We rent robots to machine shops that load lathes with them. Units come back knocked, wet with coolant and full of chips, and go out again the same week.

We need a six-axis industrial robot arm with a gripper for round blanks.

1. Volume: 1,500 a year. Cost aim: €30,000 each, without the control cabinet.
2. Load: 60 kg including the gripper, centred up to 150 mm ahead of the tool flange and 50 mm beside its axis. Reach: 2.05 m from the base's turning axis to the wrist centre.
3. Top speeds on short moves: 175°/s for the three main axes; 250, 250 and 360°/s for the wrist.
4. The base turns 180° each way. The arm also folds over itself, to work 700 mm behind its turning axis without swinging round.
5. With the gripper connected, the wrist tilts 100° and the flange turns 180°, each way.
6. Parts return to the same place within 0.2 mm.
7. The gripper takes blanks of 120 mm diameter and 15 kg, and keeps hold if power or air fails.
8. Tool face: ISO 9409-1-100-6-M8. Our floor plates have four M16 threads: two in front, 78 mm apart, and two 391 mm behind them, 449 mm apart.
9. Our cabinet supplies 400 V drives by a size 24B power plug and an M23 signal plug. Air is 6 bar in a 10 mm hose.
10. Base with sockets: within 800 × 600 mm. Whole robot: at most 500 kg, for our hoists.
11. Without power every axis holds its load. With the drives off, staff can release each axis to free a person.
12. Coolant spray and chips stay out; oil stays in.
13. A full-speed overrun costs a cheap part, not a main one.
14. Two fitters with hand tools change any motor, or the wrist, in half a day.

The maker is a machine works with a sand foundry. It hobs spur gears, but cannot cut spiral or hypoid ones. Its mill takes nothing longer than about a metre; longer work goes on a router that only takes light cuts.

**Design reasoning**

**What 60 kg does to each joint**

The load weighs 589 N and sits 285 mm from the tilt axis (135 to the flange, then 150). With the arm stretched level, axis 2 carries load 1,270 Nm, wrist 435, forearm 350, elbow 620 and lower arm 390: about 3,070 Nm. The link masses behind this are estimates.

| Axis | Needed at rest | Rated / peak, Nm | Motor × ratio |
|---|---|---|---|
| 1 | only inertia, about 615 kg m² | 1,290 / 3,400 | 12.5 Nm × 122 |
| 2 | 3,070 Nm | 3,260 / 8,000 | 24 × 160 |
| 3 | 1,100 | 1,280 / 3,400 | 10 × 155 |
| 4 | 170 | 290 / 600 | 6 × 52.9 |
| 5 | 197, with axis 6 | 210 / 450 | 6 × 40.1 |
| 6 | 29 | 125 / 210 | 6 × 25.4 |

Axis 1 reaches 175°/s in about 0.55 s (3,400 / 615 = 5.5 rad/s²). Axis 2 turns its motor at 4,670 rpm at top speed, under the limit of 5,000. The reducers of axes 1 to 3 are rated at 1,470, 3,724 and 1,600 Nm. The peaks are over twice that, so the supplier must confirm them for acceleration.

**An arm that folds past itself**

| Question | Chosen | Rejected |
|---|---|---|
| Driving axis 3 | motor and reducer at the elbow | A parallel link takes 31 kg off the elbow (274 Nm at axis 2), but its rods block the backward fold |
| Wrist motors | in the elbow, with shafts through the forearm | At the wrist, two motors add 120 Nm to axis 2, leaving 2% in hand; each is 230 long and the wrist housing 172 wide |
| Lines through axis 1 | up the middle of a hollow reducer | Round the outside they need 0.52 m of slack each way (π × 166 mm), where chips fall |
| Lower arm | hollow iron, 7 mm wall | Aluminium of equal stiffness needs at least 17 mm and saves under a tenth of the mass, at a higher price |
| Wrist gears | straight bevels, milled here | Hypoids run smoother, but 3,000 bought sets a year work against the cost aim |

The links are 900 and 960 mm, with offsets of 175 at shoulder and elbow. The lower arm stands to one side. Its inner face is 128 from the middle plane and the elbow's side is at 104, so the elbow swings past.

**Base and shoulder**

The base's feet follow the floor plate. Motor 1 stands 168 mm behind axis 1 and drives the hollow reducer through an idler, which leaves the centre free for a tube of 56 mm bore. Nine lines pass through it.

A fixed stop cannot allow 180° each way. A 40 mm pin on the frame therefore pushes a sliding dog, and the axis ends near 182°. At the drive's peak the pin sees 17.9 kN × 59 mm / 6,283 mm³ = 168 MPa, below the 345 MPa at which its S355 steel yields. In an overrun it bends at about 85 kN and is replaced. S235 would absorb only 2.6 kJ of the 2.9 that the stretched arm brings; by tensile strength, S355 absorbs 2.6 × 470 / 360 = 3.4 kJ. A thicker pin would end the turn sooner. The dog's 28 mm stud, loaded 14 mm above its guide, then sees 85 kN × 14 mm / 2,155 mm³ = 552 MPa, under the 650 of quenched and tempered 42CrMo4.

**Three motors, two shafts and a wrist**

Three equal motors stand on the rear of the elbow gearbox. One turns the forearm through two spur stages. The others drive two coaxial shafts. At 29 Nm on the flange the inner shaft, 16.6 mm thick, winds up by about 7 mrad; the 5.4:1 bevels cut this to 1.3.

The bevel wheels must fit a 140 mm bore, so they have 54 teeth of module 2.5 against pinions of 10. At 210 Nm the flanks bear an estimated 1,220 MPa. The axis 6 mitre gears react on the axis 5 set, so the two torques add: with the flange axis level and the load 50 mm to its side, 168 + 29 = 197 Nm. More than 210 together is for short times only.

**Materials and processes**

| Pieces | Material | Process, and what it asks |
|---|---|---|
| Base, frame, forearm tube, tilt housing | ductile iron | sand cast, machined; drafts and stock on faces |
| Lower arm, 1,185 long | ductile iron | sand cast, light router cuts, both pilots ground |
| Elbow castings, wrist housing and covers | aluminium A356 | sand cast, milled; gears and motors set their size, so light metal pays |
| Gears and pinions | 16MnCr5 | turned; spur teeth hobbed, bevel teeth milled; hardened, seats ground |
| Drive shafts | 42CrMo4 | sawn, key seats milled, ground |
| Plates, cable guides | steel, aluminium | laser cut, guides bent |
| Connector box, hood | PC-ABS | injection moulded |
| Dampers, bumper | NBR | pressed in moulds |
| Gripper plates | 6061-T6 | milled |
| Grip inserts | 16MnCr5 | milled, hardened |

Motors, reducers, bearings, seals, the gripper unit and its valves are bought.

**Gripper**

Three fingers close from 128 to 108 mm. At 1,000 N each and a friction of 0.15 they hold 450 N; a 15 kg blank weighs 147 N. Swung by axis 1 at 175°/s at full reach, 2.05 + 0.39 m, it also pulls outward with 15 × 3.05² × 2.44 = 340 N, together 370 N. A friction grip should hold twice that, 740 N, which plain fingers miss by 290. Each finger therefore has a hardened insert with teeth across the blank's axis, let in between two shoulders and held by two M4 screws. The teeth stand 0.5 mm proud of the finger, as a blank that rested on its smooth steel would still slip at 0.15. It must reach 740 / 3,000 = 0.25 when wet. Axes 2 and 3 swinging the stretched arm together would pull with 15 × (3.05² × 0.9 + 6.1² × 1.37) = 890 N, so with a blank the controller slows combined moves to keep the pull, weight included, within 370 N. For these two axes that means half speed: 890 / 4 + 147 = 370 N. Check valves keep the pressure in.

**Lines that twist instead of bending**

Each line through axis 1 has over 700 mm between its grips, so 180° is at most 257° per metre; the cables allow 360. The cables of motors 3 to 6 and the tool line cross axes 2 and 3 on their centre lines, where they only twist. The cables climb inside the lower arm. The tool line runs outside in loops, which limit the flange to 270° each way with this gripper.

**Building and repairing it**

The base takes its dog and reducer, then the frame, motors 1 and 2 and the lower arm. Forearm and elbow are built on a bench and bolted on as one unit; the wrist follows. Gears are pressed on with the shaft's far end standing on the press, so no bearing carries that force. Shims set the bevel meshes.

For service, each motor sits on a pilot with four screws. Its brake leaves with it, so first the gripper must come off, and lower arm and forearm be propped or slung from a hoist. Motors 3 to 6 need the side plate and the elbow cover off first. The wrist leaves by four M10 screws.

**Check against the brief**

| Need | Verdict |
|---|---|
| 1 Volume, cost | Processes suit 1,500 a year. Not costed, which must be done before release; equal wrist motors, one pinion for motors 1 and 3, milled bevels and the iron arm serve the aim |
| 2 Load, reach | Reach met: 175 + 900 + 976 = 2,051 mm. Load at rest isn't shown: on estimated masses and efficiencies, axis 2 has 6% in hand and axis 5 7%. Weighed links and measured torques must bear this out, or the motors must grow |
| 3 Speeds | Reached by ratio, for short moves on axes 1 to 3, but missed where the controller slows axes 2 and 3: in their last 15°, and to half speed when they swing a blank together. The buyer must accept this before release, or axes 2 and 3 need stops that bear full speed, and the gripper a stronger grip. To be tested with the full load: lifting it at full reach at 175°/s takes 3,070 × 3.05 / 0.85 = 11 kW from the 5 kW motor of axis 2. Its torque curve must first show 23 Nm at 4,670 rpm, or a larger motor is needed |
| 4 Turn, fold | Met: 180° each way; 785 mm behind with the lower arm upright |
| 5 Wrist with gripper | Estimated at 270° each way for the flange, by the tool line's loop, and at 116° and 119° of tilt before the adapter plate nears the wrist; both to be tested |
| 6 0.2 mm | Missed where the torque on axis 5 reverses: play of 0.04 mm in each of its three meshes gives 0.17 + 0.08 + 0.05 = 0.30 mm at the load. These meshes must be made closer, and the return then tested with the play of all axes |
| 7 Gripper | Size met; grip at full speed to be tested with wet inserts, and in combined moves it also rests on the controller's limit; holding without power or air to be tested |
| 8, 9 Interfaces | Met in size: six M8 on 100 mm round a 63 mm recess; foot holes 78 and 449 mm apart, with 391 between the pairs; 24B and M23 sockets and a 10 mm air fitting. The pin layout must still be agreed with the buyer |
| 10 Size, mass | Size met: about 700 × 530 mm. Mass is specified as 476 kg with the gripper, by volumes and bought masses; that leaves 24 kg for oil and lines, to be confirmed by weighing |
| 11 Holding, release | Holding to be tested: each motor has a brake that closes without power. Axis 2 needs 3,070 / 160 = 19 Nm of its brake's 36, axis 3 1,100 / 155 = 7.1 of 12, and axis 5 at most 197 / 40.1 = 4.9 of 7; axes 4 and 6 have the same brake and need less. Axis 1 carries no load at rest and has 9 Nm. Release isn't shown: each axis has a guarded button, with 24 V from the cabinet through a key switch, but a loaded axis then drops. A hoist or props must hold the arm first, and a trial must show that this frees a person. A power cut would leave a person trapped, so a 24 V battery in a size 24B plug, which isn't in the model yet, is to go with each robot and be kept charged beside it: staff pull out the cabinet's plug, push in this one, and the buttons work |
| 12 Sealing | To be tested |
| 13 Overrun | Missed. The axis 1 pin absorbs an estimated 3.4 kJ, against up to 2.9 kJ with the arm stretched; a trial must show that the dog's guide and the pin's socket in the frame outlast it. The rubber dampers of axes 2 and 3 are meant for a released brake or slow overrun; axis 2 at full speed brings about 2.3 kJ. Axes 4 to 6 have no stops of their own. Axes 2, 3 and 5 need replaceable crush stops. Their force, stroke and seats have to be worked out, so that reducers and castings stay whole; the model below doesn't have them, and the robot cannot be released without them. A trial must also show that axes 4 and 6 tear only the tool line |
| 14 Service | To be tested |

The weakest places are the dampers, the loaded bevels and the small reserve on axes 2 and 5. To ease the first, the controller holds axes 2 and 3 to a third of their top speed in the last 15° of travel, where an overrun of axis 2 then brings 2.3 / 9 = 0.26 kJ. A fault in the controller or a drive can still bring full speed.

design.py (build123d, millimetres) builds the pieces and their assembly, and ends with product, the parts list, where each made piece names the folder of its shop programs. Its other words: bodies: what moves as one, the first standing still; joins: how the copies of a body hold; joints: a tree, each at 0 in the pose drawn; stops: copies that meet at the end of a range; couples: gears, screws, belts and cables; followers: pushed along until they touch; cables: drawn only; order: each copy with the way it comes from, and how far; show: about six seconds of the product at work; stands: false if it is held, hung or bolted down; mounted: what a wall, door or bench holds; pushed: stays until it is moved on; yearly: how many are made in a year; spec: the ratings, loads, sizes and flows of such a product; drives: what moves each axis; tools: tool points with their payload; tolerances: datums, sizes and fits that matter, by piece. Part 1 of 5:

FILE: design.py
"""Six-axis industrial robot, 60 kg at 2.05 m, with a three-jaw gripper for machine tending."""
import math
from functools import cache
from typing import NamedTuple

from build123d import *


# ---------------------------------------------------------------- axes and pose
SHOULDER_OUT, SHOULDER_UP = 175, 495
LOWER_ARM, ELBOW_OFFSET, FOREARM, FLANGE_OUT = 900, 175, 960, 135
LEAN, DIP = 45, 24
AXIS_2, AXIS_4 = (-SHOULDER_OUT, SHOULDER_UP), (0, ELBOW_OFFSET)

FLOOR = Location()
SHOULDER = Pos(-SHOULDER_OUT, 0, SHOULDER_UP) * Rot(0, LEAN, 0)  # z along the lower arm
ELBOW = SHOULDER * Pos(0, 0, LOWER_ARM) * Rot(0, -LEAN - DIP, 0)  # -x along the forearm
WRIST = ELBOW * Pos(-FOREARM, 0, ELBOW_OFFSET)
HAND = WRIST * Rot(0, DIP, 0)  # -z through the flange

STOCK, DRAFT, LEAD_IN = 3, 1.5, 0.5
SEAL_LEAD, SEAL_LEAD_DROP = 4.8, 2.77  # the cone before a seal's land of 120, DIN 3760
TIGHT, SHRUNK = 0.02, 0.07  # bearing seats: m5 on shafts, N7 in housings; R7 for large rings in aluminium, which is warmed
DOWEL_PLAY, SLOT_ROOM = 0.02, 1  # across a dowel that slips in, and at each end of its slot
SEAT_RELIEF = 0.2  # where a piece could seat at two levels, one stands back by this
PITCH = {3: 0.5, 4: 0.7, 5: 0.8, 6: 1, 8: 1.25, 10: 1.5, 12: 1.75, 16: 2}
PLUGS, PLUG_PITCH = {"DIN906": "taper screw plug DIN 906", "DIN908": "screw plug with seal DIN 908"}, {10: 1, 12: 1.5, 16: 1.5}
CLEARANCE = {3: 3.4, 4: 4.5, 5: 5.5, 6: 6.6, 8: 9, 10: 11, 12: 13.5, 16: 17.5}
COUNTERBORE = {4: 8, 5: 10, 6: 11, 8: 15, 10: 18, 12: 20, 16: 26}
WAYS = {sign + axis: Vector(*((axis == k) * int(sign + "1") for k in "XYZ")) for sign in "+-" for axis in "XYZ"}
CENTRE = (0, 0)


# ---------------------------------------------------------------- sketches and bodies
def spot(way, level, at=CENTRE):
    """The point at a level on the axis of way; at gives the other two coordinates in their order."""
    p = list(at[:2])
    p.insert("XYZ".index(way[1]), level)
    return Vector(*p)


def on(way, level=0, at=CENTRE, turned=0):
    """A place whose z points along way."""
    return Plane(spot(way, level, at), WAYS["+Y" if way[1] == "X" else "+X"], WAYS[way]).location * Rot(0, 0, turned)


def each(places, piece):
    return [place * piece for place in places]


def sign(way):
    return int(way[0] + "1")


def polar(r, angle, at=CENTRE):
    return at[0] + r * math.cos(math.radians(angle)), at[1] + r * math.sin(math.radians(angle))


def bolt_circle(d, count, first=0, at=CENTRE):
    return [polar(d / 2, first + 360 * k / count, at) for k in range(count)]


def four(a, b, at=CENTRE):
    return [(at[0] + i * a, at[1] + k * b) for i, k in ((1, 1), (-1, 1), (-1, -1), (1, -1))]


def oblong(a0, a1, b0, b1, r=0):
    return [(a0, b0, r), (a1, b0, r), (a1, b1, r), (a0, b1, r)]


def both_sides(half):
    """An outline from its half, mirrored in the first coordinate."""
    return [*half, *((-p[0], *p[1:]) for p in reversed(half))]


def all_quarters(quarter):
    return both_sides([*((p[0], -p[1], *p[2:]) for p in reversed(quarter)), *quarter])


def outline(corners, way="+Z", level=0):
    """A sketch through corners (a, b) or (a, b, radius)."""
    points, runs = [spot(way, level, c) for c in corners], []
    for k, (p, c) in enumerate(zip(points, corners)):
        u, v = (points[k - 1] - p).normalized(), (points[(k + 1) % len(points)] - p).normalized()
        half, r = math.radians(u.get_angle(v)) / 2, c[2] if len(c) > 2 else 0
        runs.append([p + u * (r / math.tan(half)), p + (u + v).normalized() * (r / math.sin(half) - r), p + v * (r / math.tan(half))] if r else [p])
    edges = []
    for run, following in zip(runs, runs[1:] + runs[:1]):
        edges += [Edge.make_three_point_arc(*run)] if len(run) > 1 else []
        edges += [Edge.make_line(run[-1], following[0])] if (run[-1] - following[0]).length > 1e-6 else []
    return Face(Wire(edges))


def bevelled(corners):
    """The same outline with a bevel for each radius under 7."""
    points = []
    for a, c, b in zip(corners[-1:] + corners, corners, corners[1:] + corners[:1]):
        small = len(c) > 2 and c[2] < 7
        points += [polar(0.6 * c[2], math.degrees(math.atan2(q[1] - c[1], q[0] - c[0])), c) for q in (a, b)] if small else [c]
    return points


def prism(corners, way, start, end, mode=Mode.ADD, taper=0):
    """Extrudes an outline from one level to another."""
    face, along = outline(corners, way, start), spot(way, end - start).normalized()
    extrude(face if face.normal_at().dot(along) > 0 else -face, abs(end - start), along, taper=taper, mode=mode)


def turn(profile, place=FLOOR, mode=Mode.ADD):
    """Revolves a half section of (r, z) or (r, z, radius) about the z of a place."""
    revolve(place * outline(profile, "+Y"), Axis.Z.located(place), mode=mode)


def steps(start, *lands):
    """The line of a stepped shaft or bore: each land is (diameter, where it ends)."""
    ends = [start, *(z for _, z in lands)]
    return [(d / 2, z) for k, (d, _) in enumerate(lands) for z in ends[k:k + 2]]


def rod(start, *lands):
    return [(0, start), *steps(start, *lands), (0, lands[-1][1])]


def leaning(corners, way, level, lean=DRAFT):
    """The sides that rise from an outline along way, leaning inward."""
    points = [spot(way, level, c) for c in corners]
    middle, sides = sum(points, Vector()) / len(points), []
    for a, b, angle in zip(points, points[1:] + points[:1], lean if isinstance(lean, list) else [lean] * len(points)):
        out = (b - a).cross(WAYS[way]).normalized()
        if angle is not None:
            sides.append((a, out * math.copysign(math.cos(math.radians(angle)), out.dot(a - middle)) + WAYS[way] * math.sin(math.radians(angle))))
    return sides


def end(way, level):
    return [(spot(way, level), WAYS[way])]


def facet(a, b, c, out):
    """The side through three points that looks roughly along out."""
    normal = (Vector(b) - Vector(a)).cross(Vector(c) - Vector(a)).normalized()
    return [(Vector(a), normal * math.copysign(1, normal.dot(WAYS[out])))]


def drafted(corners, axis, low, parting, high, lean=DRAFT):
    """The sides of a body that draws both ways from its parting."""
    return leaning(corners, "-" + axis, parting, lean) + leaning(corners, "+" + axis, parting, lean) + end("-" + axis, low) + end("+" + axis, high)


def boss(corners, way, foot, top, lean=2 * DRAFT):
    return leaning(corners, way, foot, lean) + end(way, top) + [(spot(way, foot), -WAYS[way])]


def faceted(sides, r, wall=0):
    """The body within sides, every edge rounded by r; with wall, the room inside it."""
    body, edge = Solid.make_box(4000, 4000, 4000, Plane((-2000, -2000, -2000))), max(r - wall, 3) if wall else r
    for point, out in sides:
        body = body.split(Plane(point - out * (wall + edge), z_dir=out), Keep.BOTTOM)
    if edge:  # the faces keep one order, so that a casting's pattern is always the same
        body = Solid(Shell(body.offset_3d([], edge).faces().sort_by(lambda face: [round(v, 2) for v in face.center()])))
    return body


def cast_end(way, level, pull):
    """Ends a casting beyond a face that is machined, with stock and draft."""
    for s in "+-":
        split(bisect_by=Plane(spot(way, level + sign(way) * STOCK), z_dir=WAYS[way] + WAYS[s + pull] * math.tan(math.radians(DRAFT))).offset(STOCK - 0.5), keep=Keep.BOTTOM)


# ---------------------------------------------------------------- machined features
class Holes(NamedTuple):
    """kind: drill, flat (flat bottom), tap or ream. The drill meets metal up to `above` over the level."""
    name: str
    way: str
    level: float
    at: list
    d: float
    depth: float
    kind: str = "drill"
    above: float = 0
    fine: bool = False

    @property
    def pitch(self):
        return (PLUG_PITCH if self.fine else PITCH)[self.d]

    def places(self):
        return [p * Pos(0, 0, self.level) if isinstance(p, Location) else on(self.way, self.level, p) for p in self.at]

    def drilled(self):
        """Diameter and depth of the drill that goes first."""
        if self.kind == "tap":
            return round(self.d - self.pitch + 0.001, 1), self.depth + 2 * self.pitch
        return (round(self.d - 0.5 if self.d > 13 else self.d - 0.2, 1), self.depth + 1) if self.kind == "ream" else (self.d, self.depth)

    def tools(self):
        d, depth = self.drilled()
        point = 0 if self.kind == "flat" else d / 2 / math.tan(math.radians(59))
        pilot = [(d / 2, -depth), (d / 2, -self.depth)] if d < self.d else []
        hole = Solid.revolve(outline([(0, -depth - point), *pilot, (self.d / 2, -self.depth), (self.d / 2, self.above), (0, self.above)], "+Y"), 360, Axis.Z)
        return [place * hole for place in self.places()]


class Seat(NamedTuple):
    """A bore from top down to floor, or the ring round an island. Its mouth has a lead-in."""
    name: str
    way: str
    floor: float
    top: float
    at: tuple
    d: float
    mouth: float = None
    island: float = 0
    lead: float = LEAD_IN
    angle: float = 45

    @property
    def flare(self):
        return self.lead * math.tan(math.radians(self.angle))

    def tools(self):
        high, r, i = abs(self.top - self.floor), self.d / 2, self.island / 2
        inner, outer = [(i, high), (i, 0)], [(r, 0), (r, high)]
        if self.mouth is not None:
            z, wall, flare = abs(self.mouth - self.floor), i or r, -self.flare if i else self.flare
            line = [(wall, 0), (wall, z - self.lead), (wall + flare, z), *([(wall + flare, high)] if high > z else [])]
            inner, outer = (line[::-1], outer) if i else (inner, line)
        return [on(self.way, self.floor, self.at) * Solid.revolve(outline(inner + outer, "+Y"), 360, Axis.Z)]


class Pocket(NamedTuple):
    name: str
    way: str
    floor: float
    top: float
    corners: list

    def tools(self):
        return [Solid.extrude(outline(self.corners, self.way, self.floor), spot(self.way, self.top - self.floor))]


class Slot(Pocket):
    """A pocket whose flanks fit, and take a finishing cut."""


class Facing(NamedTuple):
    name: str
    way: str
    floor: float

    def tools(self):
        return [Solid.extrude(outline(oblong(-1500, 1500, -1500, 1500), self.way, self.floor), WAYS[self.way] * 30)]


class Screws(NamedTuple):
    """Equal screws whose heads bear at level; their thread begins grip further in."""
    standard: str
    d: float
    length: float
    way: str
    level: float
    at: list
    grip: float = 0

    def through(self, name):
        return Holes(name, self.way, self.level, self.at, CLEARANCE[self.d], self.grip + 1)

    def sunk(self, name, above=STOCK + 1, d=None):
        return Holes(name, self.way, self.level, self.at, d or COUNTERBORE[self.d], 0, "flat", above)

    def tapped(self, name, above=0):
        holes = Holes(name, self.way, self.level - sign(self.way) * self.grip, self.at, self.d, self.length - self.grip, "tap", above, self.standard in PLUGS)
        return holes._replace(depth=holes.depth + 2 * holes.pitch)

    def places(self):
        return Holes("", self.way, self.level, self.at, self.d, 0).places()


def zero_marks(*places):
    """Drilled dimples. Those on two links stand side by side when the axis between them is at zero."""
    return Holes("zero marks", "+Z", 0, places, 3, 0.8, above=2)


def dowel_slot(way, level, at, d, depth, locator):
    """Points to the dowel or pilot that locates the piece, so that the dowel in it only sets the angle."""
    r, angle = (d + DOWEL_PLAY) / 2, math.degrees(math.atan2(at[1] - locator[1], at[0] - locator[0]))
    return Slot("dowel slot", way, level - sign(way) * depth, level, [(*polar(b, angle + 90, polar(a, angle, at)), r) for a, b in four(r + SLOT_ROOM, r)])


def dowel_pair(way, level, at, d, depth):
    """A reamed hole for the first dowel and a slot for the second."""
    return Holes("dowel", way, level, at[:1], d, depth, "ream"), dowel_slot(way, level, at[1], d, depth, at[0])


def machine(features):
    if tools := [tool for feature in features for tool in feature.tools()]:
        add(tools, mode=Mode.SUBTRACT)


def casting(outside, cores, features):
    with BuildPart() as part:
        add(outside)
        if cores:
            add(cores, mode=Mode.SUBTRACT)
        machine(features)
    return part.part


# ---------------------------------------------------------------- shafts, gears and keys
# Gears are lapped in pairs after hardening, to a crowned bearing, and stay paired
BACKLASH, SPLINE_PLAY = 0.02, 0.03  # off each tooth; on each flank of a spline


class Spur(NamedTuple):
    """Involute teeth of 20 degrees from start to end, with a gap toward +x."""
    module: float
    teeth: int
    start: float
    end: float
    shift: float = 0

    @property
    def tip(self):
        return round(self.module * (self.teeth + 2 + 2 * self.shift), 2)

    @property
    def neck(self):
        """The diameter that the hob runs out over."""
        return round(self.tip - 4.5 * self.module - 0.1, 1)

    def half_gap(self, r):
        m, z, angle = self.module, self.teeth, math.radians(20)
        a = math.acos(min(m * z / 2 * math.cos(angle) / r, 1))
        return math.degrees((math.pi / 2 - 2 * self.shift * math.tan(angle) + BACKLASH / m) / z + math.tan(a) - a - math.tan(angle) + angle)

    def build(self):
        """Puts the toothed rim in the place of the blank's plain one."""
        m, z = self.module, self.teeth
        base, root, tip = m * z / 2 * math.cos(math.radians(20)), m * (z / 2 - 1.25 + self.shift), self.tip / 2
        low, step, foot = max(base, root + 0.4 * m), 360 / z, math.degrees(0.4 / z)
        flank = [(root, foot), (root + 0.3 * (low - root), foot + 0.6 * (self.half_gap(low) - foot)), *((r, self.half_gap(r)) for r in (low, (low + tip) / 2, tip))]
        edges = []
        for k in range(z):
            up = [spot("+Z", self.start, polar(r, k * step + a)) for r, a in flank]
            down = [spot("+Z", self.start, polar(r, (k + 1) * step - a)) for r, a in reversed(flank)]
            edges += [Edge.make_three_point_arc(*up[:3]), Edge.make_three_point_arc(*up[2:]), Edge.make_line(up[4], down[0]),
                      Edge.make_three_point_arc(*down[:3]), Edge.make_three_point_arc(*down[2:]),
                      Edge.make_line(down[4], spot("+Z", self.start, polar(root, (k + 1) * step + foot)))]
        turn(oblong(root - 0.3, tip + 1, self.start, self.end), mode=Mode.SUBTRACT)
        extrude(Face(Wire(edges), [Wire.make_circle(root - 0.3, Plane.XY.offset(self.start))]), self.end - self.start, (0, 0, 1))


class Spline(NamedTuple):
    """The broached side of an involute spline, which slides on its shaft."""
    shaft: Spur

    def corners(self):
        t = self.shaft
        flank = [(r, 180 / t.teeth - t.half_gap(r) + math.degrees(SPLINE_PLAY / r)) for r in (t.tip / 2 + k * t.module for k in (-2, -1.4, -0.7, 0.15))]
        return [polar(r, 360 * (k + 0.5) / t.teeth + s * a) for k in range(t.teeth) for s in (-1, 1) for r, a in flank[::-s]]

    def tools(self):
        return [Solid.extrude(outline(self.corners()), (0, 0, 2 * self.shaft.end))]


class Bevel(NamedTuple):
    """Straight bevel teeth, square to their mate's, with a gap toward +x. They lie beyond the cones' apex on z."""
    module: float
    teeth: int
    mate: int
    width: float
    shift: float = 0
    apex: float = 0
    pressure_angle: float = 22.5
    thicker: float = 0  # in modules, at the cost of the mate's teeth

    @property
    def length(self):
        return self.module * math.hypot(self.teeth, self.mate) / 2

    def cone(self, rise):
        """The half angle of the cone that stands so many modules over the pitch cone."""
        return math.atan2(self.teeth, self.mate) + math.atan(rise * self.module / self.length)

    @property
    def tip(self):
        return self.cone(0.9 + self.shift)

    @property
    def root(self):
        return self.cone(self.shift - 1.05)

    def corner(self, cone, inward=0):
        """(r, z) on a cone, at the heel of the teeth or inward of it."""
        z, r = polar(self.length - inward, math.degrees(cone), (self.apex, 0))
        return round(r, 2), round(z, 2)

    def half_gap(self, cone):
        angle = math.radians(self.pressure_angle)
        base = math.asin(math.sin(self.cone(0)) * math.cos(angle))

        def involute(c):
            return math.acos(math.cos(c) / math.cos(base)) / math.sin(base) - math.acos(math.tan(base) / math.tan(c)) if c > base else 0

        return (math.pi / 2 - 2 * self.shift * math.tan(angle) - self.thicker + BACKLASH / self.module) / self.teeth + involute(cone) - involute(self.cone(0))

    def gap(self):
        deep, along = self.tip - self.root, WAYS["+Z"] if self.teeth < self.mate else Vector(math.sin(self.root), 0, math.cos(self.root))
        cones = [self.root + deep * k / 7.8 for k in range(9)]

        def section(distance):
            def point(cone, side):
                ray = Vector(*polar(math.sin(cone), side * math.degrees(self.half_gap(cone))), math.cos(cone))
                return ray * (distance / ray.dot(along)) + Vector(0, 0, self.apex)

            left, over, right = [point(c, -1) for c in cones], point(self.tip + deep, 0), [point(c, 1) for c in cones[::-1]]
            return Wire([Edge.make_spline(left), Edge.make_line(left[-1], over), Edge.make_line(over, right[0]), Edge.make_spline(right), Edge.make_line(right[-1], left[0])])

        return Solid.make_loft([section(self.length - self.width - 1.6), section(self.length + 1)], ruled=True)

    def build(self):
        with PolarLocations(0, self.teeth):
            add(self.gap(), mode=Mode.SUBTRACT)


def centres(a, b):
    return a.module * (a.teeth + b.teeth) / 2


def in_mesh(wheel, wheel_turned, pinion, direction, back=None):
    """How far a pinion that lies in that direction from its wheel is turned; a bevel pinion sees its wheel in the direction back."""
    return (direction + 180 if back is None else back) + (180 + (direction - wheel_turned) * wheel.teeth) / pinion.teeth


class Key(NamedTuple):
    """A DIN 6885 A key toward +x on a shaft of d; a low one suits a tube."""
    d: float
    start: float
    length: float
    low: bool = False

    @property
    def sizes(self):
        """Width, height, depth in the shaft and in the hub."""
        return (6, 4, 2, 2.1) if self.low else next(s for most, s in ((17, (5, 5, 3, 2.3)), (22, (6, 6, 3.5, 2.8)), (30, (8, 7, 4, 3.3)), (38, (10, 8, 5, 3.3))) if self.d <= most)

    def seat(self):
        w, _, depth, _ = self.sizes
        return Pocket("key seat", "+X", self.d / 2 - depth, self.d / 2 + 0.5, oblong(-w / 2, w / 2, self.start, self.start + self.length, w / 2))

    def place(self):
        return Pos(self.d / 2 - self.sizes[2], 0, self.start)

    def way(self):
        w, _, _, depth = self.sizes
        return oblong(0, self.d / 2 + depth, -w / 2, w / 2)

    def tools(self):
        return [Solid.extrude(outline(self.way(), "+Z", -1000), (0, 0, 2000))]


def keyed_socket(key, start, end):
    turn(rod(start, (key.d, end)), mode=Mode.SUBTRACT)
    prism(key.way(), "+Z", start, end, Mode.SUBTRACT)


def chamfered(line, out, teeth=None):
    """Breaks the square edges of a shaft's (out = 1) or bore's (-1) line; those of a neck and of teeth stay."""
    ends = [(line[0][0] - out * 9, line[0][1]), *line, (line[-1][0] - out * 9, line[-1][1])]
    points = []
    for k, (a, p, b) in enumerate(zip(ends, ends[1:], ends[2:])):
        rises, falls = a[1] == p[1] and b[0] == p[0] and out * (p[0] - a[0]) > 0, b[1] == p[1] and a[0] == p[0] and out * (p[0] - b[0]) > 0
        low, beyond = (a, line[:k]) if rises else (b, line[k + 1:])
        if (rises or falls) and all(out * q[0] <= out * low[0] for q in beyond) and not (teeth and 2 * p[0] == teeth.tip):
            c = min(LEAD_IN, abs(p[0] - low[0]) / 2)
            points += [(p[0] - out * c, p[1]), (p[0], p[1] + c)] if rises else [(p[0], p[1] - c), (p[0] - out * c, p[1])]
        else:
            points.append(p)
    return points


class Turned(NamedTuple):
    """A piece about z. ground: the diameters that are ground after hardening."""
    outside: list
    bore: list = None
    teeth: Spur | Bevel = None
    keyway: Key | Spline = None
    features: tuple = ()
    ground: tuple = ()

    def section(self):
        inside = chamfered(self.bore, -1) if self.bore else [(0, self.outside[0][1]), (0, self.outside[-1][1])]
        return chamfered(self.outside, 1, self.teeth) + inside[::-1]


def turned(piece):
    with BuildPart() as part:
        turn(piece.section())
        machine(f for f in (*piece.features, piece.keyway) if f)
        if piece.teeth:
            piece.teeth.build()
    return part.part


class Plate(NamedTuple):
    """A flat piece from one level to another."""
    corners: list
    way: str
    start: float
    thickness: float
    features: tuple = ()

    @property
    def end(self):
        return self.start + sign(self.way) * self.thickness


def disc(d, at=CENTRE):
    return oblong(at[0] - d / 2, at[0] + d / 2, at[1] - d / 2, at[1] + d / 2, d / 2)


def plate(piece):
    with BuildPart() as part:
        prism(piece.corners, piece.way, piece.start, piece.end)
        machine(piece.features)
    return part.part


# ---------------------------------------------------------------- standard parts
TWIN_CLAMP_SCREW, TWIN_CLAMP_WAYS = Screws("ISO4762", 8, 35, "+Z", 28, [CENTRE], 28), [(-14.5, 13.5), (14.5, 13.5)]
HOSE_HOLDER_SCREW = Screws("ISO7380", 6, 10, "+Z", 3.5, [CENTRE], 3.5)
TRUNKS, GROMMET_HOLE, GROMMET_WAYS = (14, 17), 40, (-10, 8.5)  # the signal and the power cable of motors 3 to 6
CABLE_GRIP = 0.4  # a rubber hole is so much smaller than its cable
RIB_PLAY = 0.15  # a shaft floats so far each way between two NJ bearings


@cache
def make_screw(standard, d, length):
    key = {2.9: 2, 3: 2.5, 4: 3, 5: 4, 6: 5, 8: 6, 10: 8, 12: 10, 16: 14}[d]
    if standard == "ISO4762":
        r, high = {3: 5.5, 4: 7, 5: 8.5, 6: 10, 8: 13, 10: 16, 12: 18, 16: 24}[d] / 2, d
        head = [(r, 0), (r, 0.9 * d), (r - 0.1 * d, d)]
    elif standard == "ISO7380":
        r, high, key = {4: 7.6, 5: 9.5, 6: 10.5, 8: 14}[d] / 2, 0.55 * d, {4: 2.5, 5: 3, 6: 4, 8: 5}[d]
        head = [(r, 0), (r, 0.15 * high), (0.9 * r, 0.4 * high), (0.42 * r, high)]
    elif standard in ("DIN906", "ISO4026"):
        high, key, head = 0, d / 2, []
    elif standard == "DIN908":
        high, key, head = 3, d / 2, steps(0, ({10: 14, 12: 17, 16: 21}[d], 3))
    else:
        high, head = 2.4, [(2.75, 0), (2.75, 1.4), (1.8, 2.4)]
    with BuildPart() as part:
        turn([(0, -length), (0.42 * d, -length), (d / 2, 0.1 * d - length), (d / 2, 0), *head, (0, high)])
        with BuildSketch(Plane.XY.offset(high)):
            RegularPolygon(key / 2, 6, major_radius=False)
        extrude(amount=-(5 if standard in PLUGS else 0.55 * high or 0.39 * length), mode=Mode.SUBTRACT)
    return part.part


def make_nut():
    with BuildPart() as part:  # ISO 4032 M8
        with BuildSketch():
            RegularPolygon(6.5, 6, major_radius=False)
            Circle(4, mode=Mode.SUBTRACT)
        extrude(amount=6.8)
    return part.part


@cache
def make_ring(bore, outside, width):
    """A washer, spacer, thrust or needle bearing."""
    with BuildPart() as part:
        turn(Turned(steps(0, (outside, width)), steps(0, (bore, width))).section() if width > 8 else oblong(bore / 2, outside / 2, 0, width))
    return part.part


def make_cable_lug():
    with BuildPart() as part:
        turn(oblong(3.25, 5.5, 0, 1))
        prism(oblong(4, 16, -2.5, 2.5), "+Z", 0, 1)
        turn(oblong(1.8, 2.8, 10, 16), on("+X", 0, (0, 2.9)))
    return part.part


def make_twin_clamp():
    with BuildPart() as part:  # DIN 3015-3 size 2D, the cables along x
        prism(oblong(-15, 15, -26.5, 26.5, 2), "+Z", 0, TWIN_CLAMP_SCREW.grip)
        machine([*(Holes("cable", "+X", 15, [at], d, 30, "flat") for at, d in zip(TWIN_CLAMP_WAYS, TRUNKS)), TWIN_CLAMP_SCREW.through("screw")])
    return part.part


def make_spherical_washer():
    with BuildPart() as part:  # DIN 6319 C for M10, its flat face on z = 0
        turn([(5.25, 0), (10.5, 0), (10.5, -1), (5.5, -4), (5.25, -4)])
    return part.part


@cache
def make_dowel(d, length):
    return turned(Turned(steps(0, (d, length))))


def make_key(key):
    w, high, _, _ = key.sizes
    with BuildPart() as part:
        prism(oblong(-w / 2, w / 2, 0, key.length, w / 2), "+X", 0, high)
    return part.part


@cache
def make_bearing_ring(bore, outside, width, outer):
    """One ring of a rolling bearing; the inner one carries the band of balls or rollers."""
    r, t, c = bore / 2, (outside - bore) / 2, 0.6
    a, b = 0.25 * width, 0.75 * width
    with BuildPart() as part:
        if outer:
            turn([(r + 0.7 * t, 0), (r + t - c, 0), (r + t, c), (r + t, width - c), (r + t - c, width), (r + 0.7 * t, width),
                  (r + 0.7 * t, b + 0.03), (r + 0.82 * t + 0.03, b + 0.03), (r + 0.82 * t + 0.03, a - 0.03), (r + 0.7 * t, a - 0.03)])
        else:
            turn([(r + c, 0), (r + 0.3 * t, 0), (r + 0.3 * t, a), (r + 0.82 * t, a), (r + 0.82 * t, b), (r + 0.3 * t, b),
                  (r + 0.3 * t, width), (r + c, width), (r, width - c), (r, c)])
    return part.part


@cache
def make_roller_ring(bore, outside, width, outer):
    """One ring of an NJ bearing. The outer one keeps the rollers; the inner one has a single rib, at z = 0, and slides into them."""
    r, t, c = bore / 2, (outside - bore) / 2, 0.6
    race, rib, a, b = r + 0.22 * t, r + 0.35 * t, 0.25 * width, 0.75 * width
    with BuildPart() as part:
        if outer:
            turn([(r + 0.7 * t, 0), (r + t - c, 0), (r + t, c), (r + t, width - c), (r + t - c, width), (r + 0.7 * t, width),
                  (r + 0.7 * t, b), (race + 0.02, b), (race + 0.02, a), (r + 0.7 * t, a)])
        else:
            turn([(r + c, 0), (rib, 0), (rib, a - RIB_PLAY), (race, a - RIB_PLAY), (race, width - 2 * c), (race - c, width), (r + c, width), (r, width - c), (r, c)])
    return part.part


@cache
def make_ball_ring(bore, outside, width, outer):
    """One ring of a sealed ball bearing; the outer one carries the balls and seals."""
    r, rim, ring = bore / 2, outside / 2, 0.16 * (outside - bore)
    with BuildPart() as part:
        if outer:
            turn([(r + ring + 0.04, 0.3), (rim - ring, 0.3), (rim - ring, 0), (rim, 0), (rim, width), (rim - ring, width), (rim - ring, width - 0.3), (r + ring + 0.04, width - 0.3)])
        else:
            turn(oblong(r, r + ring, 0, width))
    return part.part


@cache
def make_lip_seal(shaft, outside, width):
    r, rim = shaft / 2, outside / 2  # DIN 3760 A, the open side toward +z
    case = 1.5 if width > 4 else 1
    with BuildPart() as part:
        turn([(r + 0.8, 0), (rim, 0), (rim, width), (rim - case, width), (rim - case, case), (r + case + 0.7, case), (r + case + 0.7, width - 1), (r + 0.6, width - 1), (r - 0.1, width - case - 1)])
    return part.part


@cache
def make_o_ring(bore, cord):
    with BuildPart() as part:
        Torus((bore + cord) / 2, cord / 2)
    return part.part


# ---------------------------------------------------------------- servo motors: the shaft along +z from the flange face
class Motor(NamedTuple):
    name: str
    grams: int
    square: float
    length: float
    flange: float
    flange_thick: float
    hole_offset: float
    screw: int
    pilot: float
    pilot_length: float
    shaft: float
    shaft_length: float
    key: Key = None
    head: tuple = None  # the terminal housing: half width, half height, depth, corner
    glands: tuple = ()  # keyed plugs for resolver and power: way, place across, cable
    bulge: float = 0  # of the flange's sides
    socket: float = 0  # the depth to which a hollow shaft takes its pinion

    def flange_outline(self, grow=0, at=CENTRE):
        half = self.flange / 2 + grow
        corners, sides = [(*p, half - self.hole_offset) for p in four(half, half, at)], [(*p, 3 * half) for p in bolt_circle(2 * (half + self.bulge), 4, 90, at)]
        return [p for pair in zip(corners, sides) for p in pair] if self.bulge else corners

    def holes(self, at=CENTRE):
        return four(self.hole_offset, self.hole_offset, at)

    def gland(self, way, across):
        half, back = (self.head["XY".index(way[1])], self.head[2] / 2) if self.head else (self.square / 2, 60)
        return on(way, sign(way) * half, (across, back - self.length))

    def head_outline(self):
        a, b, _, c = self.head
        return all_quarters([(a, b - c, 5), (a - c / 3, b - c + 2, 8), (a - c + 2, b - c / 3, 8), (a - c, b, 5)])

    @property
    def stations(self):
        """Bore radius, and where the stator, the brake and the resolver end."""
        return round(0.4 * self.square), round(-0.6 * self.length), round(-0.76 * self.length), round(-0.86 * self.length)


MOTOR_1 = Motor("AC servo motor 400 V 3 kW 12.5 Nm, 5000 rpm at most, with 24 V brake of 9 Nm and resolver", 11500, 104, 212, 122, 14, 52, 8, 60, 56, 22, 85,
                Key(22, 63, 20), (54, 54, 46, 15), (("-Y", -22, 7), ("-Y", 10, 10)))
MOTOR_2 = Motor("AC servo motor 400 V 5 kW 24 Nm, 5000 rpm at most, with 24 V brake of 36 Nm and resolver", 21000, 152, 242, 180, 16, 78, 12, 110, 10, 32, 58,
                Key(32, 22, 32), (76, 91, 56, 30), (("+X", -22, 8), ("+X", 15, 12)), 12)
MOTOR_3 = Motor("AC servo motor 400 V 2.5 kW 10 Nm, 5000 rpm at most, with 24 V brake of 12 Nm and resolver", 9000, 122, 150, 126, 14, 51, 8, 80, 10, 22, 42, Key(22, 20, 20),
                glands=(("-X", -14, 7), ("-X", 14, 9)))
WRIST_MOTOR = Motor("AC servo motor 400 V 1.5 kW 6 Nm with hollow shaft, 24 V brake of 7 Nm and resolver", 5900, 82, 230, 84, 10, 35, 6, 50, 8, 28, 10, Key(18, -19, 20),
                    glands=(("+Y", -11, 6), ("+Y", 11, 7)), socket=32)
O_RING_AT, O_RING_CORD = 4, 2


@cache
def make_motor(m):
    half, (bore, stator_end, _, resolver_end) = m.square / 2, m.stations
    flat = 2 * m.hole_offset - half - 1.5 * m.screw - 2
    with BuildPart() as part:
        prism(all_quarters([(half, flat, 4), (flat, half, 4)]), "+Z", -m.flange_thick, -m.length)
        for a in (-0.7 * flat, 0.7 * flat):  # flutes
            for b in (-half, half):
                for corners in (oblong(a - 2, a + 2, b - 3, b + 3), oblong(b - 3, b + 3, a - 2, a + 2)):
                    prism(corners, "+Z", -m.flange_thick - 8, stator_end - 8, Mode.SUBTRACT)
        prism(m.flange_outline(), "+Z", 0, -m.flange_thick)
        turn(rod(0, (m.pilot, O_RING_AT - 1.4), (m.pilot - 3.2, O_RING_AT + 1.4), (m.pilot, 7), (m.pilot - 3, m.pilot_length)))
        if m.head:
            prism(m.head_outline(), "+Z", -m.length, m.head[2] - m.length)
            prism(oblong(-m.head[0] - 9, -m.head[0], m.head[3] - m.head[1] + 4, m.head[1] - m.head[3] - 4, 2), "+Z", 8 - m.length, m.head[2] - m.length - 4)
        for way, across, cable in m.glands:
            place = m.gland(way, across)
            extrude(place * outline(bolt_circle(cable + 14, 6), level=-6), 15, WAYS[way])
            turn([(cable / 2 + 0.3, 9), (cable / 2 + 5, 9), (cable / 2 + 5, 19, 4), (cable / 2 + 0.3, 19)], place)
        turn(rod((0 if m.head else 5) - m.length, (2 * bore, stator_end - 8), (m.shaft + 3.06, stator_end), (bore + 2, -m.flange_thick - 4), (m.shaft + 3.06, m.pilot_length)), mode=Mode.SUBTRACT)
        machine([Holes("flange screws", "+Z", 0, m.holes(), CLEARANCE[m.screw], m.flange_thick, "flat")])
    return part.part


@cache
def make_rotor(m):
    bore, stator_end, brake_end, resolver_end = m.stations
    with BuildPart() as part:
        turn([*rod(resolver_end, (m.shaft - 4, brake_end), (m.shaft + 3, stator_end + 0.1), (bore, -m.flange_thick - 4.1), (m.shaft + 3, m.pilot_length), (m.shaft, m.shaft_length - LEAD_IN))[:-1],
              (m.shaft / 2 - LEAD_IN, m.shaft_length), (0, m.shaft_length)])
        if m.socket:
            keyed_socket(m.key, m.shaft_length - m.socket, m.shaft_length)
        else:
            add(m.key.place() * make_key(m.key))
    return part.part


@cache
def make_brake(m):
    bore, stator_end, brake_end, _ = m.stations
    with BuildPart() as part:
        turn([(m.shaft / 2 + 2, brake_end), *steps(brake_end, (2 * bore, stator_end - 16), (2 * bore - 8, stator_end - 8)), (m.shaft / 2 + 2, stator_end - 8)])
    return part.part


@cache
def make_resolver(m):
    _, _, brake_end, resolver_end = m.stations
    with BuildPart() as part:  # size 21
        turn(oblong(m.shaft / 2 - 1.5, 26, resolver_end, brake_end))
    return part.part


# ---------------------------------------------------------------- cycloidal reducers: z from the seat of the case toward the output
class Reducer(NamedTuple):
    name: str
    grams: int
    case: float
    flange: float
    flange_thick: float
    below: float
    output: float
    carrier: float
    case_holes: list
    case_screw: int
    case_grip: float
    carrier_holes: list
    carrier_screw: int
    dowels: list
    input: float


REDUCER_1 = Reducer("hollow cycloidal reducer 1470 Nm 33.6:1", 37000, 254, 292, 20, 26, 127, 230, bolt_circle(274, 20, 9), 10, 10,
                    bolt_circle(204, 12, 15)[1:-1], 12, [polar(102, 90), polar(102, 240)], 84)
REDUCER_2 = Reducer("cycloidal reducer 3724 Nm 160:1", 44000, 250, 295, 28, 66, 65, 220, bolt_circle(273, 16, 11.25), 12, 28,
                    bolt_circle(170, 12, 15), 16, [polar(55, 0)], 52)
REDUCER_3 = Reducer("cycloidal reducer 1600 Nm 81:1", 22000, 200, 238, 22, 45, 59, 176, bolt_circle(220, 12, 15), 10, 22,
                    bolt_circle(136, 12, 15), 12, [polar(42, 0)], 40)
RATIO_1, RATIO_2, RATIO_3 = 33.6, 160, 81
CARRIER_THREAD, DOWEL, DOWEL_LENGTH = 32, 10, 24


def main_bearings(r, play):
    """The line between case and carrier, with its two rows of balls."""
    return steps(-r.below, (r.carrier + play, 8 - r.below - play), (r.carrier + 10 + play, 22 - r.below + play), (r.carrier + play, r.output - 34 - play),
                 (r.carrier + 10 + play, r.output - 20 + play), (r.carrier + play, r.output - 10))


def make_reducer_case(r):
    with BuildPart() as part:
        turn(chamfered(steps(-r.below, (r.case - 2, -15), (r.case - 0.06, 0), (r.flange, r.flange_thick), (r.case, r.output - 10)), 1) + main_bearings(r, 0.08)[::-1])
        machine([Holes("case bolts", "+Z", r.flange_thick, r.case_holes, CLEARANCE[r.case_screw], r.flange_thick, "flat")])
        if r.case_grip < r.flange_thick:
            machine([Holes("heads", "+Z", r.case_grip, r.case_holes, 21, 0, "flat", r.flange_thick - r.case_grip)])
    return part.part


def make_reducer_carrier(r):
    with BuildPart() as part:
        turn([*main_bearings(r, 0)[:-1], (r.carrier / 2, r.output - 1), (r.carrier / 2 - 1, r.output),
              *steps(-r.below, (r.input + 0.08, -0.05), (r.input + 10.08, 12.05), (r.input + 0.08, r.output))[::-1]])
        machine([Holes("dowels", "+Z", r.output, r.dowels, DOWEL, DOWEL_LENGTH / 2, "flat")])
        if r is REDUCER_1:
            machine([Holes("bolts", "-Z", r.output - 30, r.carrier_holes, CLEARANCE[r.carrier_screw], 30),
                     Holes("heads", "-Z", r.output - 30, r.carrier_holes, COUNTERBORE[r.carrier_screw], 0, "flat", r.output + r.below)])
        else:
            machine([Holes("bolts", "+Z", r.output, r.carrier_holes, r.carrier_screw, CARRIER_THREAD, "flat")])
    return part.part


def make_reducer_input(r, start, teeth=None, bore=0, key=None):
    """The input gear of a reducer, with a spur wheel or a keyed socket at its outer end."""
    lands = [(r.input, 0), (r.input + 10, 12)]
    if teeth and teeth.start > 0:
        lands += [(r.input, teeth.start), (teeth.tip, teeth.end)]
    else:
        lands = [*([(teeth.tip, teeth.end)] if teeth else []), *lands, (r.input, r.output - 12)]
    with BuildPart() as part:
        turn(Turned(steps(start, *lands), steps(start, (bore, lands[-1][1])) if bore else None).section())
        if teeth:
            teeth.build()
        if key:
            keyed_socket(key, start, start + 48)
    return part.part


# ---------------------------------------------------------------- base
BASE_R, BASE_SEAT, BASE_BACK, BLOCK_HALF, BLOCK_TOP = 230, 138, 295, 173, 202
POCKET_ANGLES, POCKET_FLOOR = [27, *range(83, 156, 18)], 107
FOOT_ANGLE, FOOT_R, FRONT_FOOT_TOP, REAR_FOOT_TOP = 59, 262, 48, 35
FRONT_FEET, REAR_FEET = [(-256, -39), (-256, 39)], [polar(FOOT_R, s * FOOT_ANGLE) for s in (-1, 1)]
DECK_HOLES = Holes("clamping holes", "+Z", BASE_SEAT, REDUCER_1.case_holes, 6.6, 44, above=STOCK + 1)  # the reducer's bolt holes go through
BOTTOM_RECESS = 7
BOTTOM_SCREWS = Screws("ISO7380", 6, 12, "-Z", BOTTOM_RECESS - 1.9, bolt_circle(400, 6, 30), 1.9)
CASE_1_BOLTS = Screws("ISO4762", 10, 30, "+Z", BASE_SEAT + REDUCER_1.case_grip, REDUCER_1.case_holes, REDUCER_1.case_grip)
BASE_PLUG = Screws("DIN908", 16, 12, "+Z", POCKET_FLOOR - 1, [polar(185, -83)])
BRACKET_SCREWS = Screws("ISO4762", 10, 25, "+Z", BLOCK_TOP + 11, [(250, -146), (250, -102)], 11)
BOX_HALF, BOX_LOW, BOX_HIGH, BOX_DEEP, HOOD_DEEP, BOX_WALL = 138, 12, 138, 92, 110, 3
BOX_BACK = BASE_BACK + BOX_DEEP
BOX_SCREWS = Screws("ISO4762", 5, 12, "+X", BASE_BACK + BOX_WALL, four(BOX_HALF - 7, (BOX_HIGH - BOX_LOW) / 2 - 7, (0, (BOX_LOW + BOX_HIGH) / 2)), BOX_WALL)
HOOD_SCREWS = BOX_SCREWS._replace(at=[(-95, 186), (95, 186)])
BATTERY_SCREWS = Screws("ISO4762", 4, 10, "+X", BASE_BACK + 2, [(-42, 158), (42, 158)], 2)
EARTH_SCREW = Screws("ISO4762", 6, 10, "+X", BASE_BACK + 2, [(-62, 27)], 2)
BOARD_THICK, SPACER_HIGH = 1.6, 8
MEASURING_AT, MEASURING_SIZE, MEASURING_HOLES = (58, 75), (116, 84), four(53, 37)
RESOLVER_PLUGS, CABINET_PLUG, BATTERY_PLUG = [(16 * k - 40, 29) for k in range(6)], (0, -31), (-28, -31)
MEASURING_SCREWS = Screws("ISO4762", 3, 16, "+X", BASE_BACK + SPACER_HIGH + BOARD_THICK, four(*MEASURING_HOLES[0], MEASURING_AT), SPACER_HIGH + BOARD_THICK)
# Every line is gripped and sealed where it leaves the connector box. The battery's wires pass from hood to box through two holes that meet in the wall
ENTRY_AT, ENTRY_THICK, DRAIN_HOSE_AT, BATTERY_WAY = (-63, 74), 17, (-32, 96), Pos(BASE_BACK - 12, 62, BOX_HIGH + 0.7)
ENTRY_SCREWS = Screws("ISO4762", 5, 30, "+X", BASE_BACK + ENTRY_THICK, four(51, 32, ENTRY_AT), ENTRY_THICK)
# The lines through axis 1, each with its place in the entry plate: resolver 1, signal trunk, sensors, valves, air, motor 2, resolver 2, motor 1, power trunk
LINES = [(7, (-26, 76)), (TRUNKS[0], (-40, 76)), (10, (-30, 52)), (10, (-44, 52)), (10, (-56, 76)), (12, (-60, 52)), (8, (-72, 76)), (10, (-76, 52)), (TRUNKS[1], (-92, 52))]
LINES_IN_TUBE = [*bolt_circle(38, 8), CENTRE]
# Axis 1 ends at 182 degrees each way: the stop pin pushes a dog at the rear to the far end of its slot. The pin is of S355 and bears the drive's peak;
# in an overrun it bends at about 85 kN, takes up 3.4 kJ within 45 degrees, and is then replaced. The dog's stud is stronger than it; guide and socket await a trial
DOG_AT, DOG_TRAVEL, DOG_STUD, DOG_FOOT, DOG_PAD, DOG_FLOOR, DOG_GUIDE_THICK = (185, 0), 12, 28, 42, 124, 112, 25
GUIDE_SCREWS = Screws("ISO4762", 16, 30, "+Z", DOG_PAD + 9, [(172, s * 78) for s in (-1, 1)], 9)
MARK_POST_TOP = 164  # it stands under the bell's rim
DRAIN_1_AT = polar(120.5, 36)
DRAIN_1_PORT = Holes("drain", "-Z", -REDUCER_1.below, [DRAIN_1_AT], 6, 10, "flat")


def dog_slot(d):
    """An arc about axis 1 with round ends."""
    inner, outer, angle = DOG_AT[0] - d / 2, DOG_AT[0] + d / 2, DOG_TRAVEL - 0.1
    tip = [(*polar(d / 2, angle + 90, polar(r, angle)), d / 2) for r in (outer, inner)]
    crown, hollow = ((r / math.cos(math.radians(angle)), 0, r) for r in (outer, inner))
    return [crown, *tip, hollow, *((x, -y, r) for x, y, r in tip[::-1])]


def dog_pad(grow=0):
    return [(x, y, 10) for y, x in both_sides([(95 + grow, 154 - grow), (95 + grow, 188 + grow), (30, 209 + grow)])]

BASE_CUTS = [
    DECK_HOLES, Facing("sole", "-Z", 0), Seat("bottom plate recess", "-Z", BOTTOM_RECESS, 0, CENTRE, 418), BOTTOM_SCREWS.tapped("bottom plate screws"),
    Holes("floor bolts M16", "-Z", 0, FRONT_FEET + REAR_FEET, 18.5, FRONT_FOOT_TOP + STOCK + 1),
    Facing("top of the block", "+Z", BLOCK_TOP), Seat("reducer face", "+Z", BASE_SEAT, BASE_SEAT + STOCK + 1, CENTRE, 304),
    Seat("reducer pilot", "+Z", 108, BASE_SEAT, CENTRE, REDUCER_1.case, BASE_SEAT), CASE_1_BOLTS.tapped("reducer bolts"),
    Holes("front washer seats", "+Z", FRONT_FOOT_TOP, FRONT_FEET, 32, 0, "flat", 6), Holes("rear washer seats", "+Z", REAR_FOOT_TOP, REAR_FEET, 32, 0, "flat", 8),
    Pocket("guide face", "+Z", DOG_PAD, BASE_SEAT, dog_pad(1.5)), Pocket("room for the dog", "+Z", DOG_FLOOR, DOG_PAD, dog_slot(DOG_FOOT + 2)), GUIDE_SCREWS.tapped("guide screws"),
    Holes("way for the drain", "+Z", 108, [DRAIN_1_AT], 12, 12, "flat"), *(Pocket("relief", "-Z", 4, 0, [(*p, 10) for p in four(25, 17, (221, s * BLOCK_HALF))]) for s in (-1, 1)),
    Holes("accessory holes", "-Y", 0, [on("-Y", y, (270, z)) for y, z in ((-171.5, 22), (-167.5, 178))], 6, 7, "tap", 1),
    BASE_PLUG.sunk("plug seat", 3, 24), BASE_PLUG.tapped("inspection plug")._replace(depth=20), BRACKET_SCREWS.tapped("bracket screws"),
    BOX_SCREWS.tapped("box screws"), HOOD_SCREWS.tapped("hood screws"), BATTERY_SCREWS.tapped("battery screws"), EARTH_SCREW.tapped("earth screw"), MEASURING_SCREWS.tapped("board screws"),
    ENTRY_SCREWS.tapped("entry plate screws"), Holes("battery way", "+X", 17, [BATTERY_WAY * Rot(0, a, 0) for a in (45, 135)], 9, 19, above=5),
    Pocket("weep channel", "-Z", 4, 0, oblong(-8, 8, 196, BASE_R + 12, 7)), zero_marks(on("+Y", 166, (0, MARK_POST_TOP - 6)))]


def foot_scoops(wall=0):
    """The hollows over the rear floor bolts."""
    floor = REAR_FOOT_TOP + STOCK
    sides = leaning([(228, -24), (320, -17), (320, 17), (228, 26)], "+Z", floor, [-7, 0, -7, -24]) + end("-Z", floor) + end("+Z", 150)
    scoop = faceted([(p + n * wall, n) for p, n in sides], 8 + wall)
    return [Rot(0, 0, -FOOT_ANGLE) * scoop, Rot(0, 0, FOOT_ANGLE) * scoop.mirror(Plane.XZ)]


@cache
def base_outside():
    with BuildPart() as pocket:
        prism([(160, -15.5, 7), (204, -23.5, 7), (204, 23.5, 7), (160, 15.5, 7)], "+Z", POCKET_FLOOR, 150, taper=-4)
        fillet(pocket.edges().group_by(Axis.Z)[0], 3)
    foot = faceted(boss([(150, -66), (291, -32), (291, 32), (150, 80)], "+Z", -20, 119, 2) + facet((206, 0, 119), (287, 0, 42), (206, 9, 119), "+Z"), 6)
    with BuildPart() as part:
        turn([(0, -20), (BASE_R + 0.5, -20), (BASE_R - 3, 104, 9), (152, 136, 3), (151, BASE_SEAT + STOCK), (0, BASE_SEAT + STOCK)])
        add([Rot(0, 0, s * a) * pocket.part for a in POCKET_ANGLES for s in (-1, 1)], mode=Mode.SUBTRACT)
        add(faceted(boss([(-281, -56), (-270, -70), (-190, -76), (-190, 76), (-270, 70), (-281, 56)], "+Z", -20, FRONT_FOOT_TOP + STOCK, 2), 6))
        add(faceted(boss(oblong(-276, -172, -19, 19), "+Z", 20, 149, 2) + facet((-270, 0, 55), (-208, 0, 149), (-270, 9, 55), "-X"), 5))
        add(faceted(boss(dog_pad(), "+Z", 100, DOG_PAD + STOCK, 2), 3))
        add(faceted(boss(oblong(180, 228, -76, 76), "+Z", 96, DOG_PAD - 2, 2), 3))
        add(faceted(boss(oblong(-11, 11, 152.5, 168), "+Z", 100, MARK_POST_TOP, 2), 2))
        add([Rot(0, 0, -FOOT_ANGLE) * foot, Rot(0, 0, FOOT_ANGLE) * foot.mirror(Plane.XZ)])
        block = faceted(boss(oblong(120, BASE_BACK + 14, -BLOCK_HALF, BLOCK_HALF), "+Z", -20, BLOCK_TOP + STOCK, DRAFT), 8)
        saddle = Solid.extrude(outline([(100, 99), (196, 99, 14), (226, 215), (100, 215)], "+Y", -200), (0, 400, 0))
        add(block - saddle - Solid.make_cone(212, 220, 140, Plane.XY.offset(90)))
        add(foot_scoops(), mode=Mode.SUBTRACT)
        split(bisect_by=Plane.XY.offset(-STOCK))
    return part.part


@cache
def base_cores():
    with BuildPart() as part:
        turn([(0, -40), (188, -40), (190, -STOCK), (190, 25, 3), (220, 27, 5), (218, 96, 8), (124, 99, 3), (124, BASE_SEAT + STOCK), (122, 175), (0, 175)])
        turn([(0, -13), (14, -13), (18, 0), (0, 0)], BASE_PLUG.places()[0], Mode.SUBTRACT)
        add(foot_scoops(10), mode=Mode.SUBTRACT)
        add(faceted(boss(oblong(138, BASE_BACK - 16, 12 - BLOCK_HALF, BLOCK_HALF - 12), "+Z", 29, 86, DRAFT), 8))
        add(faceted(boss(oblong(228, BASE_BACK - 19, 16 - BLOCK_HALF, BLOCK_HALF - 16), "+Z", 14, 174, 1), 8))
        prism([(x, y, r) for y, x, r in both_sides([(62, -180, 0), (62, -236, 8), (19, -236, 6), (19, -268, 8)])], "+Z", 15, 39)
        prism([(*p, 12) for p in four(43, 33, ENTRY_AT)], "+X", 260, BASE_BACK + 5)
        prism([(BASE_BACK, -STOCK), (BASE_BACK + 60, -STOCK), (BASE_BACK + 52, BLOCK_TOP + 6), (BASE_BACK, BLOCK_TOP + 6)], "+Y", -190, 190)
        for s in (-1, 1):
            prism([(s * 190, -STOCK), (s * 200, -STOCK), (s * 200, 215), (s * 182, 215)], "+X", BASE_BACK - 1, BASE_BACK + 70, Mode.SUBTRACT)
    return part.part


def make_base():
    return casting(base_outside(), base_cores(), BASE_CUTS)


BOTTOM_PLATE = Plate(disc(416), "-Z", BOTTOM_RECESS, BOTTOM_SCREWS.grip, [BOTTOM_SCREWS.through("screws"), Holes("weep holes", "-Z", BOTTOM_SCREWS.level, bolt_circle(360, 3, 90), 8, 3)])


def make_bottom_plate():
    return plate(BOTTOM_PLATE)


STOP_DOG = Turned(steps(DOG_FLOOR, (DOG_FOOT, DOG_PAD - 0.3), (DOG_STUD, 172)))
DOG_GUIDE = Plate(dog_pad(), "+Z", DOG_PAD, DOG_GUIDE_THICK, [
    GUIDE_SCREWS.sunk("screw heads", 17), GUIDE_SCREWS.through("screws"), Pocket("slot", "+Z", DOG_PAD, DOG_PAD + DOG_GUIDE_THICK, dog_slot(DOG_STUD + 0.6))])


def make_stop_dog():
    return turned(STOP_DOG)


def make_dog_guide():
    return plate(DOG_GUIDE)


def make_entry_plate():
    with BuildPart() as part:
        prism([(*p, 6) for p in four(58, 39, ENTRY_AT)], "+X", BASE_BACK, ENTRY_SCREWS.level)
        machine([ENTRY_SCREWS.through("screws"), *(Holes("line", "+X", ENTRY_SCREWS.level, [at], d - CABLE_GRIP, ENTRY_THICK, "flat") for d, at in (*LINES, (9, DRAIN_HOSE_AT)))])
    return part.part


def make_case_1():
    with BuildPart() as part:
        add(make_reducer_case(REDUCER_1))
        machine([DRAIN_1_PORT])
    return part.part


def make_drain_nipple():
    with BuildPart() as part:  # M6
        prism(bolt_circle(9.2, 6), "+Z", 0, 4)
        turn(steps(-6, (6, 16)) + steps(-6, (4, 16))[::-1])
        turn(rod(0, (4, 4)), mode=Mode.SUBTRACT)
    return part.part


BRACKET_MID, BRACKET_HALF, BRACKET_FACE = -124, 44, 311
BRACKET_CUTS = [Facing("foot", "-Z", BLOCK_TOP), Pocket("pad face", "-X", BRACKET_FACE, BRACKET_FACE - 8, oblong(-185, -63, 272, 352, 10)),
                BRACKET_SCREWS.sunk("screw heads", 14), BRACKET_SCREWS.through("screws")]
BRACKET_PAD = Plate(oblong(BRACKET_MID - 38, BRACKET_MID + 38, 276, 328, 8), "-X", BRACKET_FACE, 5)


@cache
def rear_bracket_outside():
    side = [(226, BLOCK_TOP - 4, 3), (300, BLOCK_TOP - 4, 3), (303, 222, 12), (331, 266, 40), (328, 345, 4), (319, 345, 4), (318.5, 336, 2), (308, 336, 6), (308, 268, 30), (280, 224, 16), (226, 222, 6)]
    with BuildPart() as part:
        for s in (-1, 1):
            prism(side, "+Y", BRACKET_MID, BRACKET_MID + s * BRACKET_HALF, taper=DRAFT)
            prism([(256, 218), (296, 218), (316, 272), (309, 272)], "+Y", BRACKET_MID, BRACKET_MID + s * 7, taper=2 * DRAFT)  # rib
    return part.part


def make_rear_bracket():
    return casting(rear_bracket_outside(), None, BRACKET_CUTS)


# ---------------------------------------------------------------- connector box
POWER_AT, SIGNAL_AT, SOCKET_NUT = (-50, 52), (76, 52), 5
AIR_AT = (40, 52)
POWER_SCREWS = Screws("ISO4762", 4, 12, "+X", BOX_BACK + 4, four(65, 16, POWER_AT), 4 + BOX_WALL)  # bulkhead housing size 24B
NUT_STRIP = Plate(oblong(-7, 7, -24, 24, 3), "+Z", 0, 4.76, [Holes("socket screws", "+Z", 4.76, [(0, -16), (0, 16)], 4, 6.5, "tap")])
BRAKE_AT, BRAKE_SIZE, BRAKE_HOLES = (0, 106), (190, 48), [(a, b) for a in (-89, 0, 89) for b in (-18, 18)]
BRAKE_FACE = BOX_BACK - BOX_WALL - 12
BUTTONS, BRAKE_PLUG_ROW, BRAKE_FEED = [(28 * k - 70, 9) for k in range(6)], -16, (-28, -6)
BRAKE_SCREWS = Screws("TAPPING", 2.9, 9.5, "-X", BRAKE_FACE - BOARD_THICK, [(a, BRAKE_AT[1] + b) for a, b in BRAKE_HOLES], BOARD_THICK)
# The brake buttons lie sunk in collars, under rubber boots and behind a guard on two posts
BUTTON_HOLES, COLLAR_BORE, COLLAR_HIGH = [(a, BRAKE_AT[1] + b) for a, b in BUTTONS], 16, 6
GUARD_POST = BOX_DEEP - BOX_WALL + COLLAR_HIGH
GUARD_SCREWS = Screws("ISO7380", 5, 10, "+X", BOX_BACK + COLLAR_HIGH + 3.04, BOX_SCREWS.at[:2], 3.04)
BUTTON_GUARD = Plate(oblong(-BOX_HALF - 1, BOX_HALF + 1, 92, BOX_HIGH + 0.5, 5), "+X", BOX_BACK + COLLAR_HIGH, GUARD_SCREWS.grip,
                     [GUARD_SCREWS.through("screws"), Holes("finger holes", "+X", GUARD_SCREWS.level, BUTTON_HOLES, COLLAR_BORE - 1, 4, "flat")])


def box_body(wall=0):
    a, b, mid, notch = BOX_HALF - wall, (BOX_HIGH - BOX_LOW) / 2 - wall, (BOX_LOW + BOX_HIGH) / 2, 14
    corners = [(p[0], p[1] + mid, p[2]) for p in all_quarters([(a, b - notch, 7 - wall), (a - notch, b - notch, 4 + wall), (a - notch, b, 7 - wall)])]
    with BuildPart() as part:
        prism(corners, "+X", BASE_BACK, BOX_BACK - wall, taper=1)
        fillet(part.edges().group_by(Axis.X)[-1], 4.5 - wall)
        if wall:
            for at in BRAKE_SCREWS.at:
                turn([(0, 13), (3.6, 13), (3.3, 0), (1.15, 0), (1.05, 11), (0, 11)], on("+X", BRAKE_FACE, at), Mode.SUBTRACT)
        else:
            prism(oblong(-a - 0.5, a + 0.5, BOX_LOW - 0.5, BOX_HIGH + 0.5, 4), "+X", BASE_BACK, BASE_BACK + BOX_WALL, taper=1)
            for at in BUTTON_HOLES:
                turn([(COLLAR_BORE / 2 + r, z) for r, z in ((0, 0), (2, 0), (1.85, COLLAR_HIGH), (0.15, COLLAR_HIGH))], on("+X", BOX_BACK, at))
    return part.part


def box_openings():
    with BuildPart() as part:
        prism([(*p, 3) for p in four(56, 17.5, POWER_AT)], "+X", BOX_BACK + 1, BOX_BACK - BOX_WALL, taper=1)
        for d, at in [(23.4, SIGNAL_AT), (20.4, AIR_AT), *((9, at) for at in BUTTON_HOLES), *((CLEARANCE[4], at) for at in POWER_SCREWS.at)]:
            turn(rod(-BOX_WALL, (d, 1)), on("+X", BOX_BACK, at))
        for at in BOX_SCREWS.at:
            turn(rod(0, (CLEARANCE[5], BOX_WALL + 1)), on("+X", BASE_BACK, at))
    return part.part


def hood_body(wall=0):
    half, low = BOX_HALF + 4, BOX_HIGH + 1.5
    with BuildPart() as part:
        prism([(wall - half, low + wall, 7 - wall), (half - wall, low + wall, 7 - wall), (half - wall, 163 - wall, 9 - wall), (0, 187 - wall, 600), (wall - half, 163 - wall, 9 - wall)],
              "+X", BASE_BACK, BASE_BACK + HOOD_DEEP - wall, taper=1)
        fillet(part.edges().group_by(Axis.X)[-1], 4.5 - wall)
        if not wall:
            prism(oblong(-112, 112, 150, 195, 8), "+X", BASE_BACK, BASE_BACK + BOX_WALL, taper=1)
            prism([(8 - half, 158), (half - 8, 158), (half - 8, 165.4, 1.9), (0, 188, 601), (8 - half, 165.4, 1.9)], "+X", BASE_BACK, BASE_BACK + HOOD_DEEP - 10, taper=1)  # raised panel
    return part.part


def hood_openings():
    with BuildPart() as part:
        for at in HOOD_SCREWS.at:
            turn(rod(0, (CLEARANCE[5], BOX_WALL + 1)), on("+X", BASE_BACK, at))
    return part.part


def cup(body, openings):
    with BuildPart() as part:
        add(body())
        add(body(BOX_WALL), mode=Mode.SUBTRACT)
        add(openings(), mode=Mode.SUBTRACT)
    return part.part


def make_connector_box():
    return cup(box_body, box_openings)


def make_hood():
    return cup(hood_body, hood_openings)


def make_power_socket():
    with BuildPart() as part:
        prism(oblong(-70, 70, -22, 22, 4), "+Z", 0, 4)
        prism(oblong(-60, 60, -21.5, 21.5, 6), "+Z", 4, 24)
        prism(oblong(-57, 57, -19, 19, 5), "+Z", 24, 32)
        prism(oblong(-54, 54, -16, 16, 3), "+Z", 0, -12)
        prism(oblong(-53, 53, -15, 15, 3), "+Z", 32, 16, Mode.SUBTRACT)
        for a, b in four(1, 1):  # locking levers
            prism([(a * 30, 6, 3), (a * 54, 6, 3), (a * 54, 14, 3), (a * 40, 28, 3), (a * 30, 28, 3)], "+Y", b * 21, b * 24.5)
        machine([Holes("screws", "+Z", 4, [(a - POWER_AT[0], b - POWER_AT[1]) for a, b in POWER_SCREWS.at], CLEARANCE[4], 4, "flat")])
    return part.part


def make_nut_strip():
    return plate(NUT_STRIP)


def make_button_guard():
    return plate(BUTTON_GUARD)


def make_guard_post():
    with BuildPart() as part:
        prism(bolt_circle(9.2, 6), "+Z", 0, GUARD_POST)
        turn(rod(-8, (5, 0)))
        machine([Holes("screw", "+Z", GUARD_POST, [CENTRE], 5, 10, "flat")])
    return part.part


def make_button_boot():
    with BuildPart() as part:
        turn([(5, 0), (COLLAR_BORE / 2 + 0.5, 0), (COLLAR_BORE / 2 + 0.6, 4), (0, 4), (0, 3.1), (5, 3.1)])
    return part.part


def make_signal_socket():
    with BuildPart() as part:  # M23
        turn([*rod(-12, (23, 0), (32, 4), (23, 24))[:-1], (9, 24), (9, 10), (0, 10)])
    return part.part
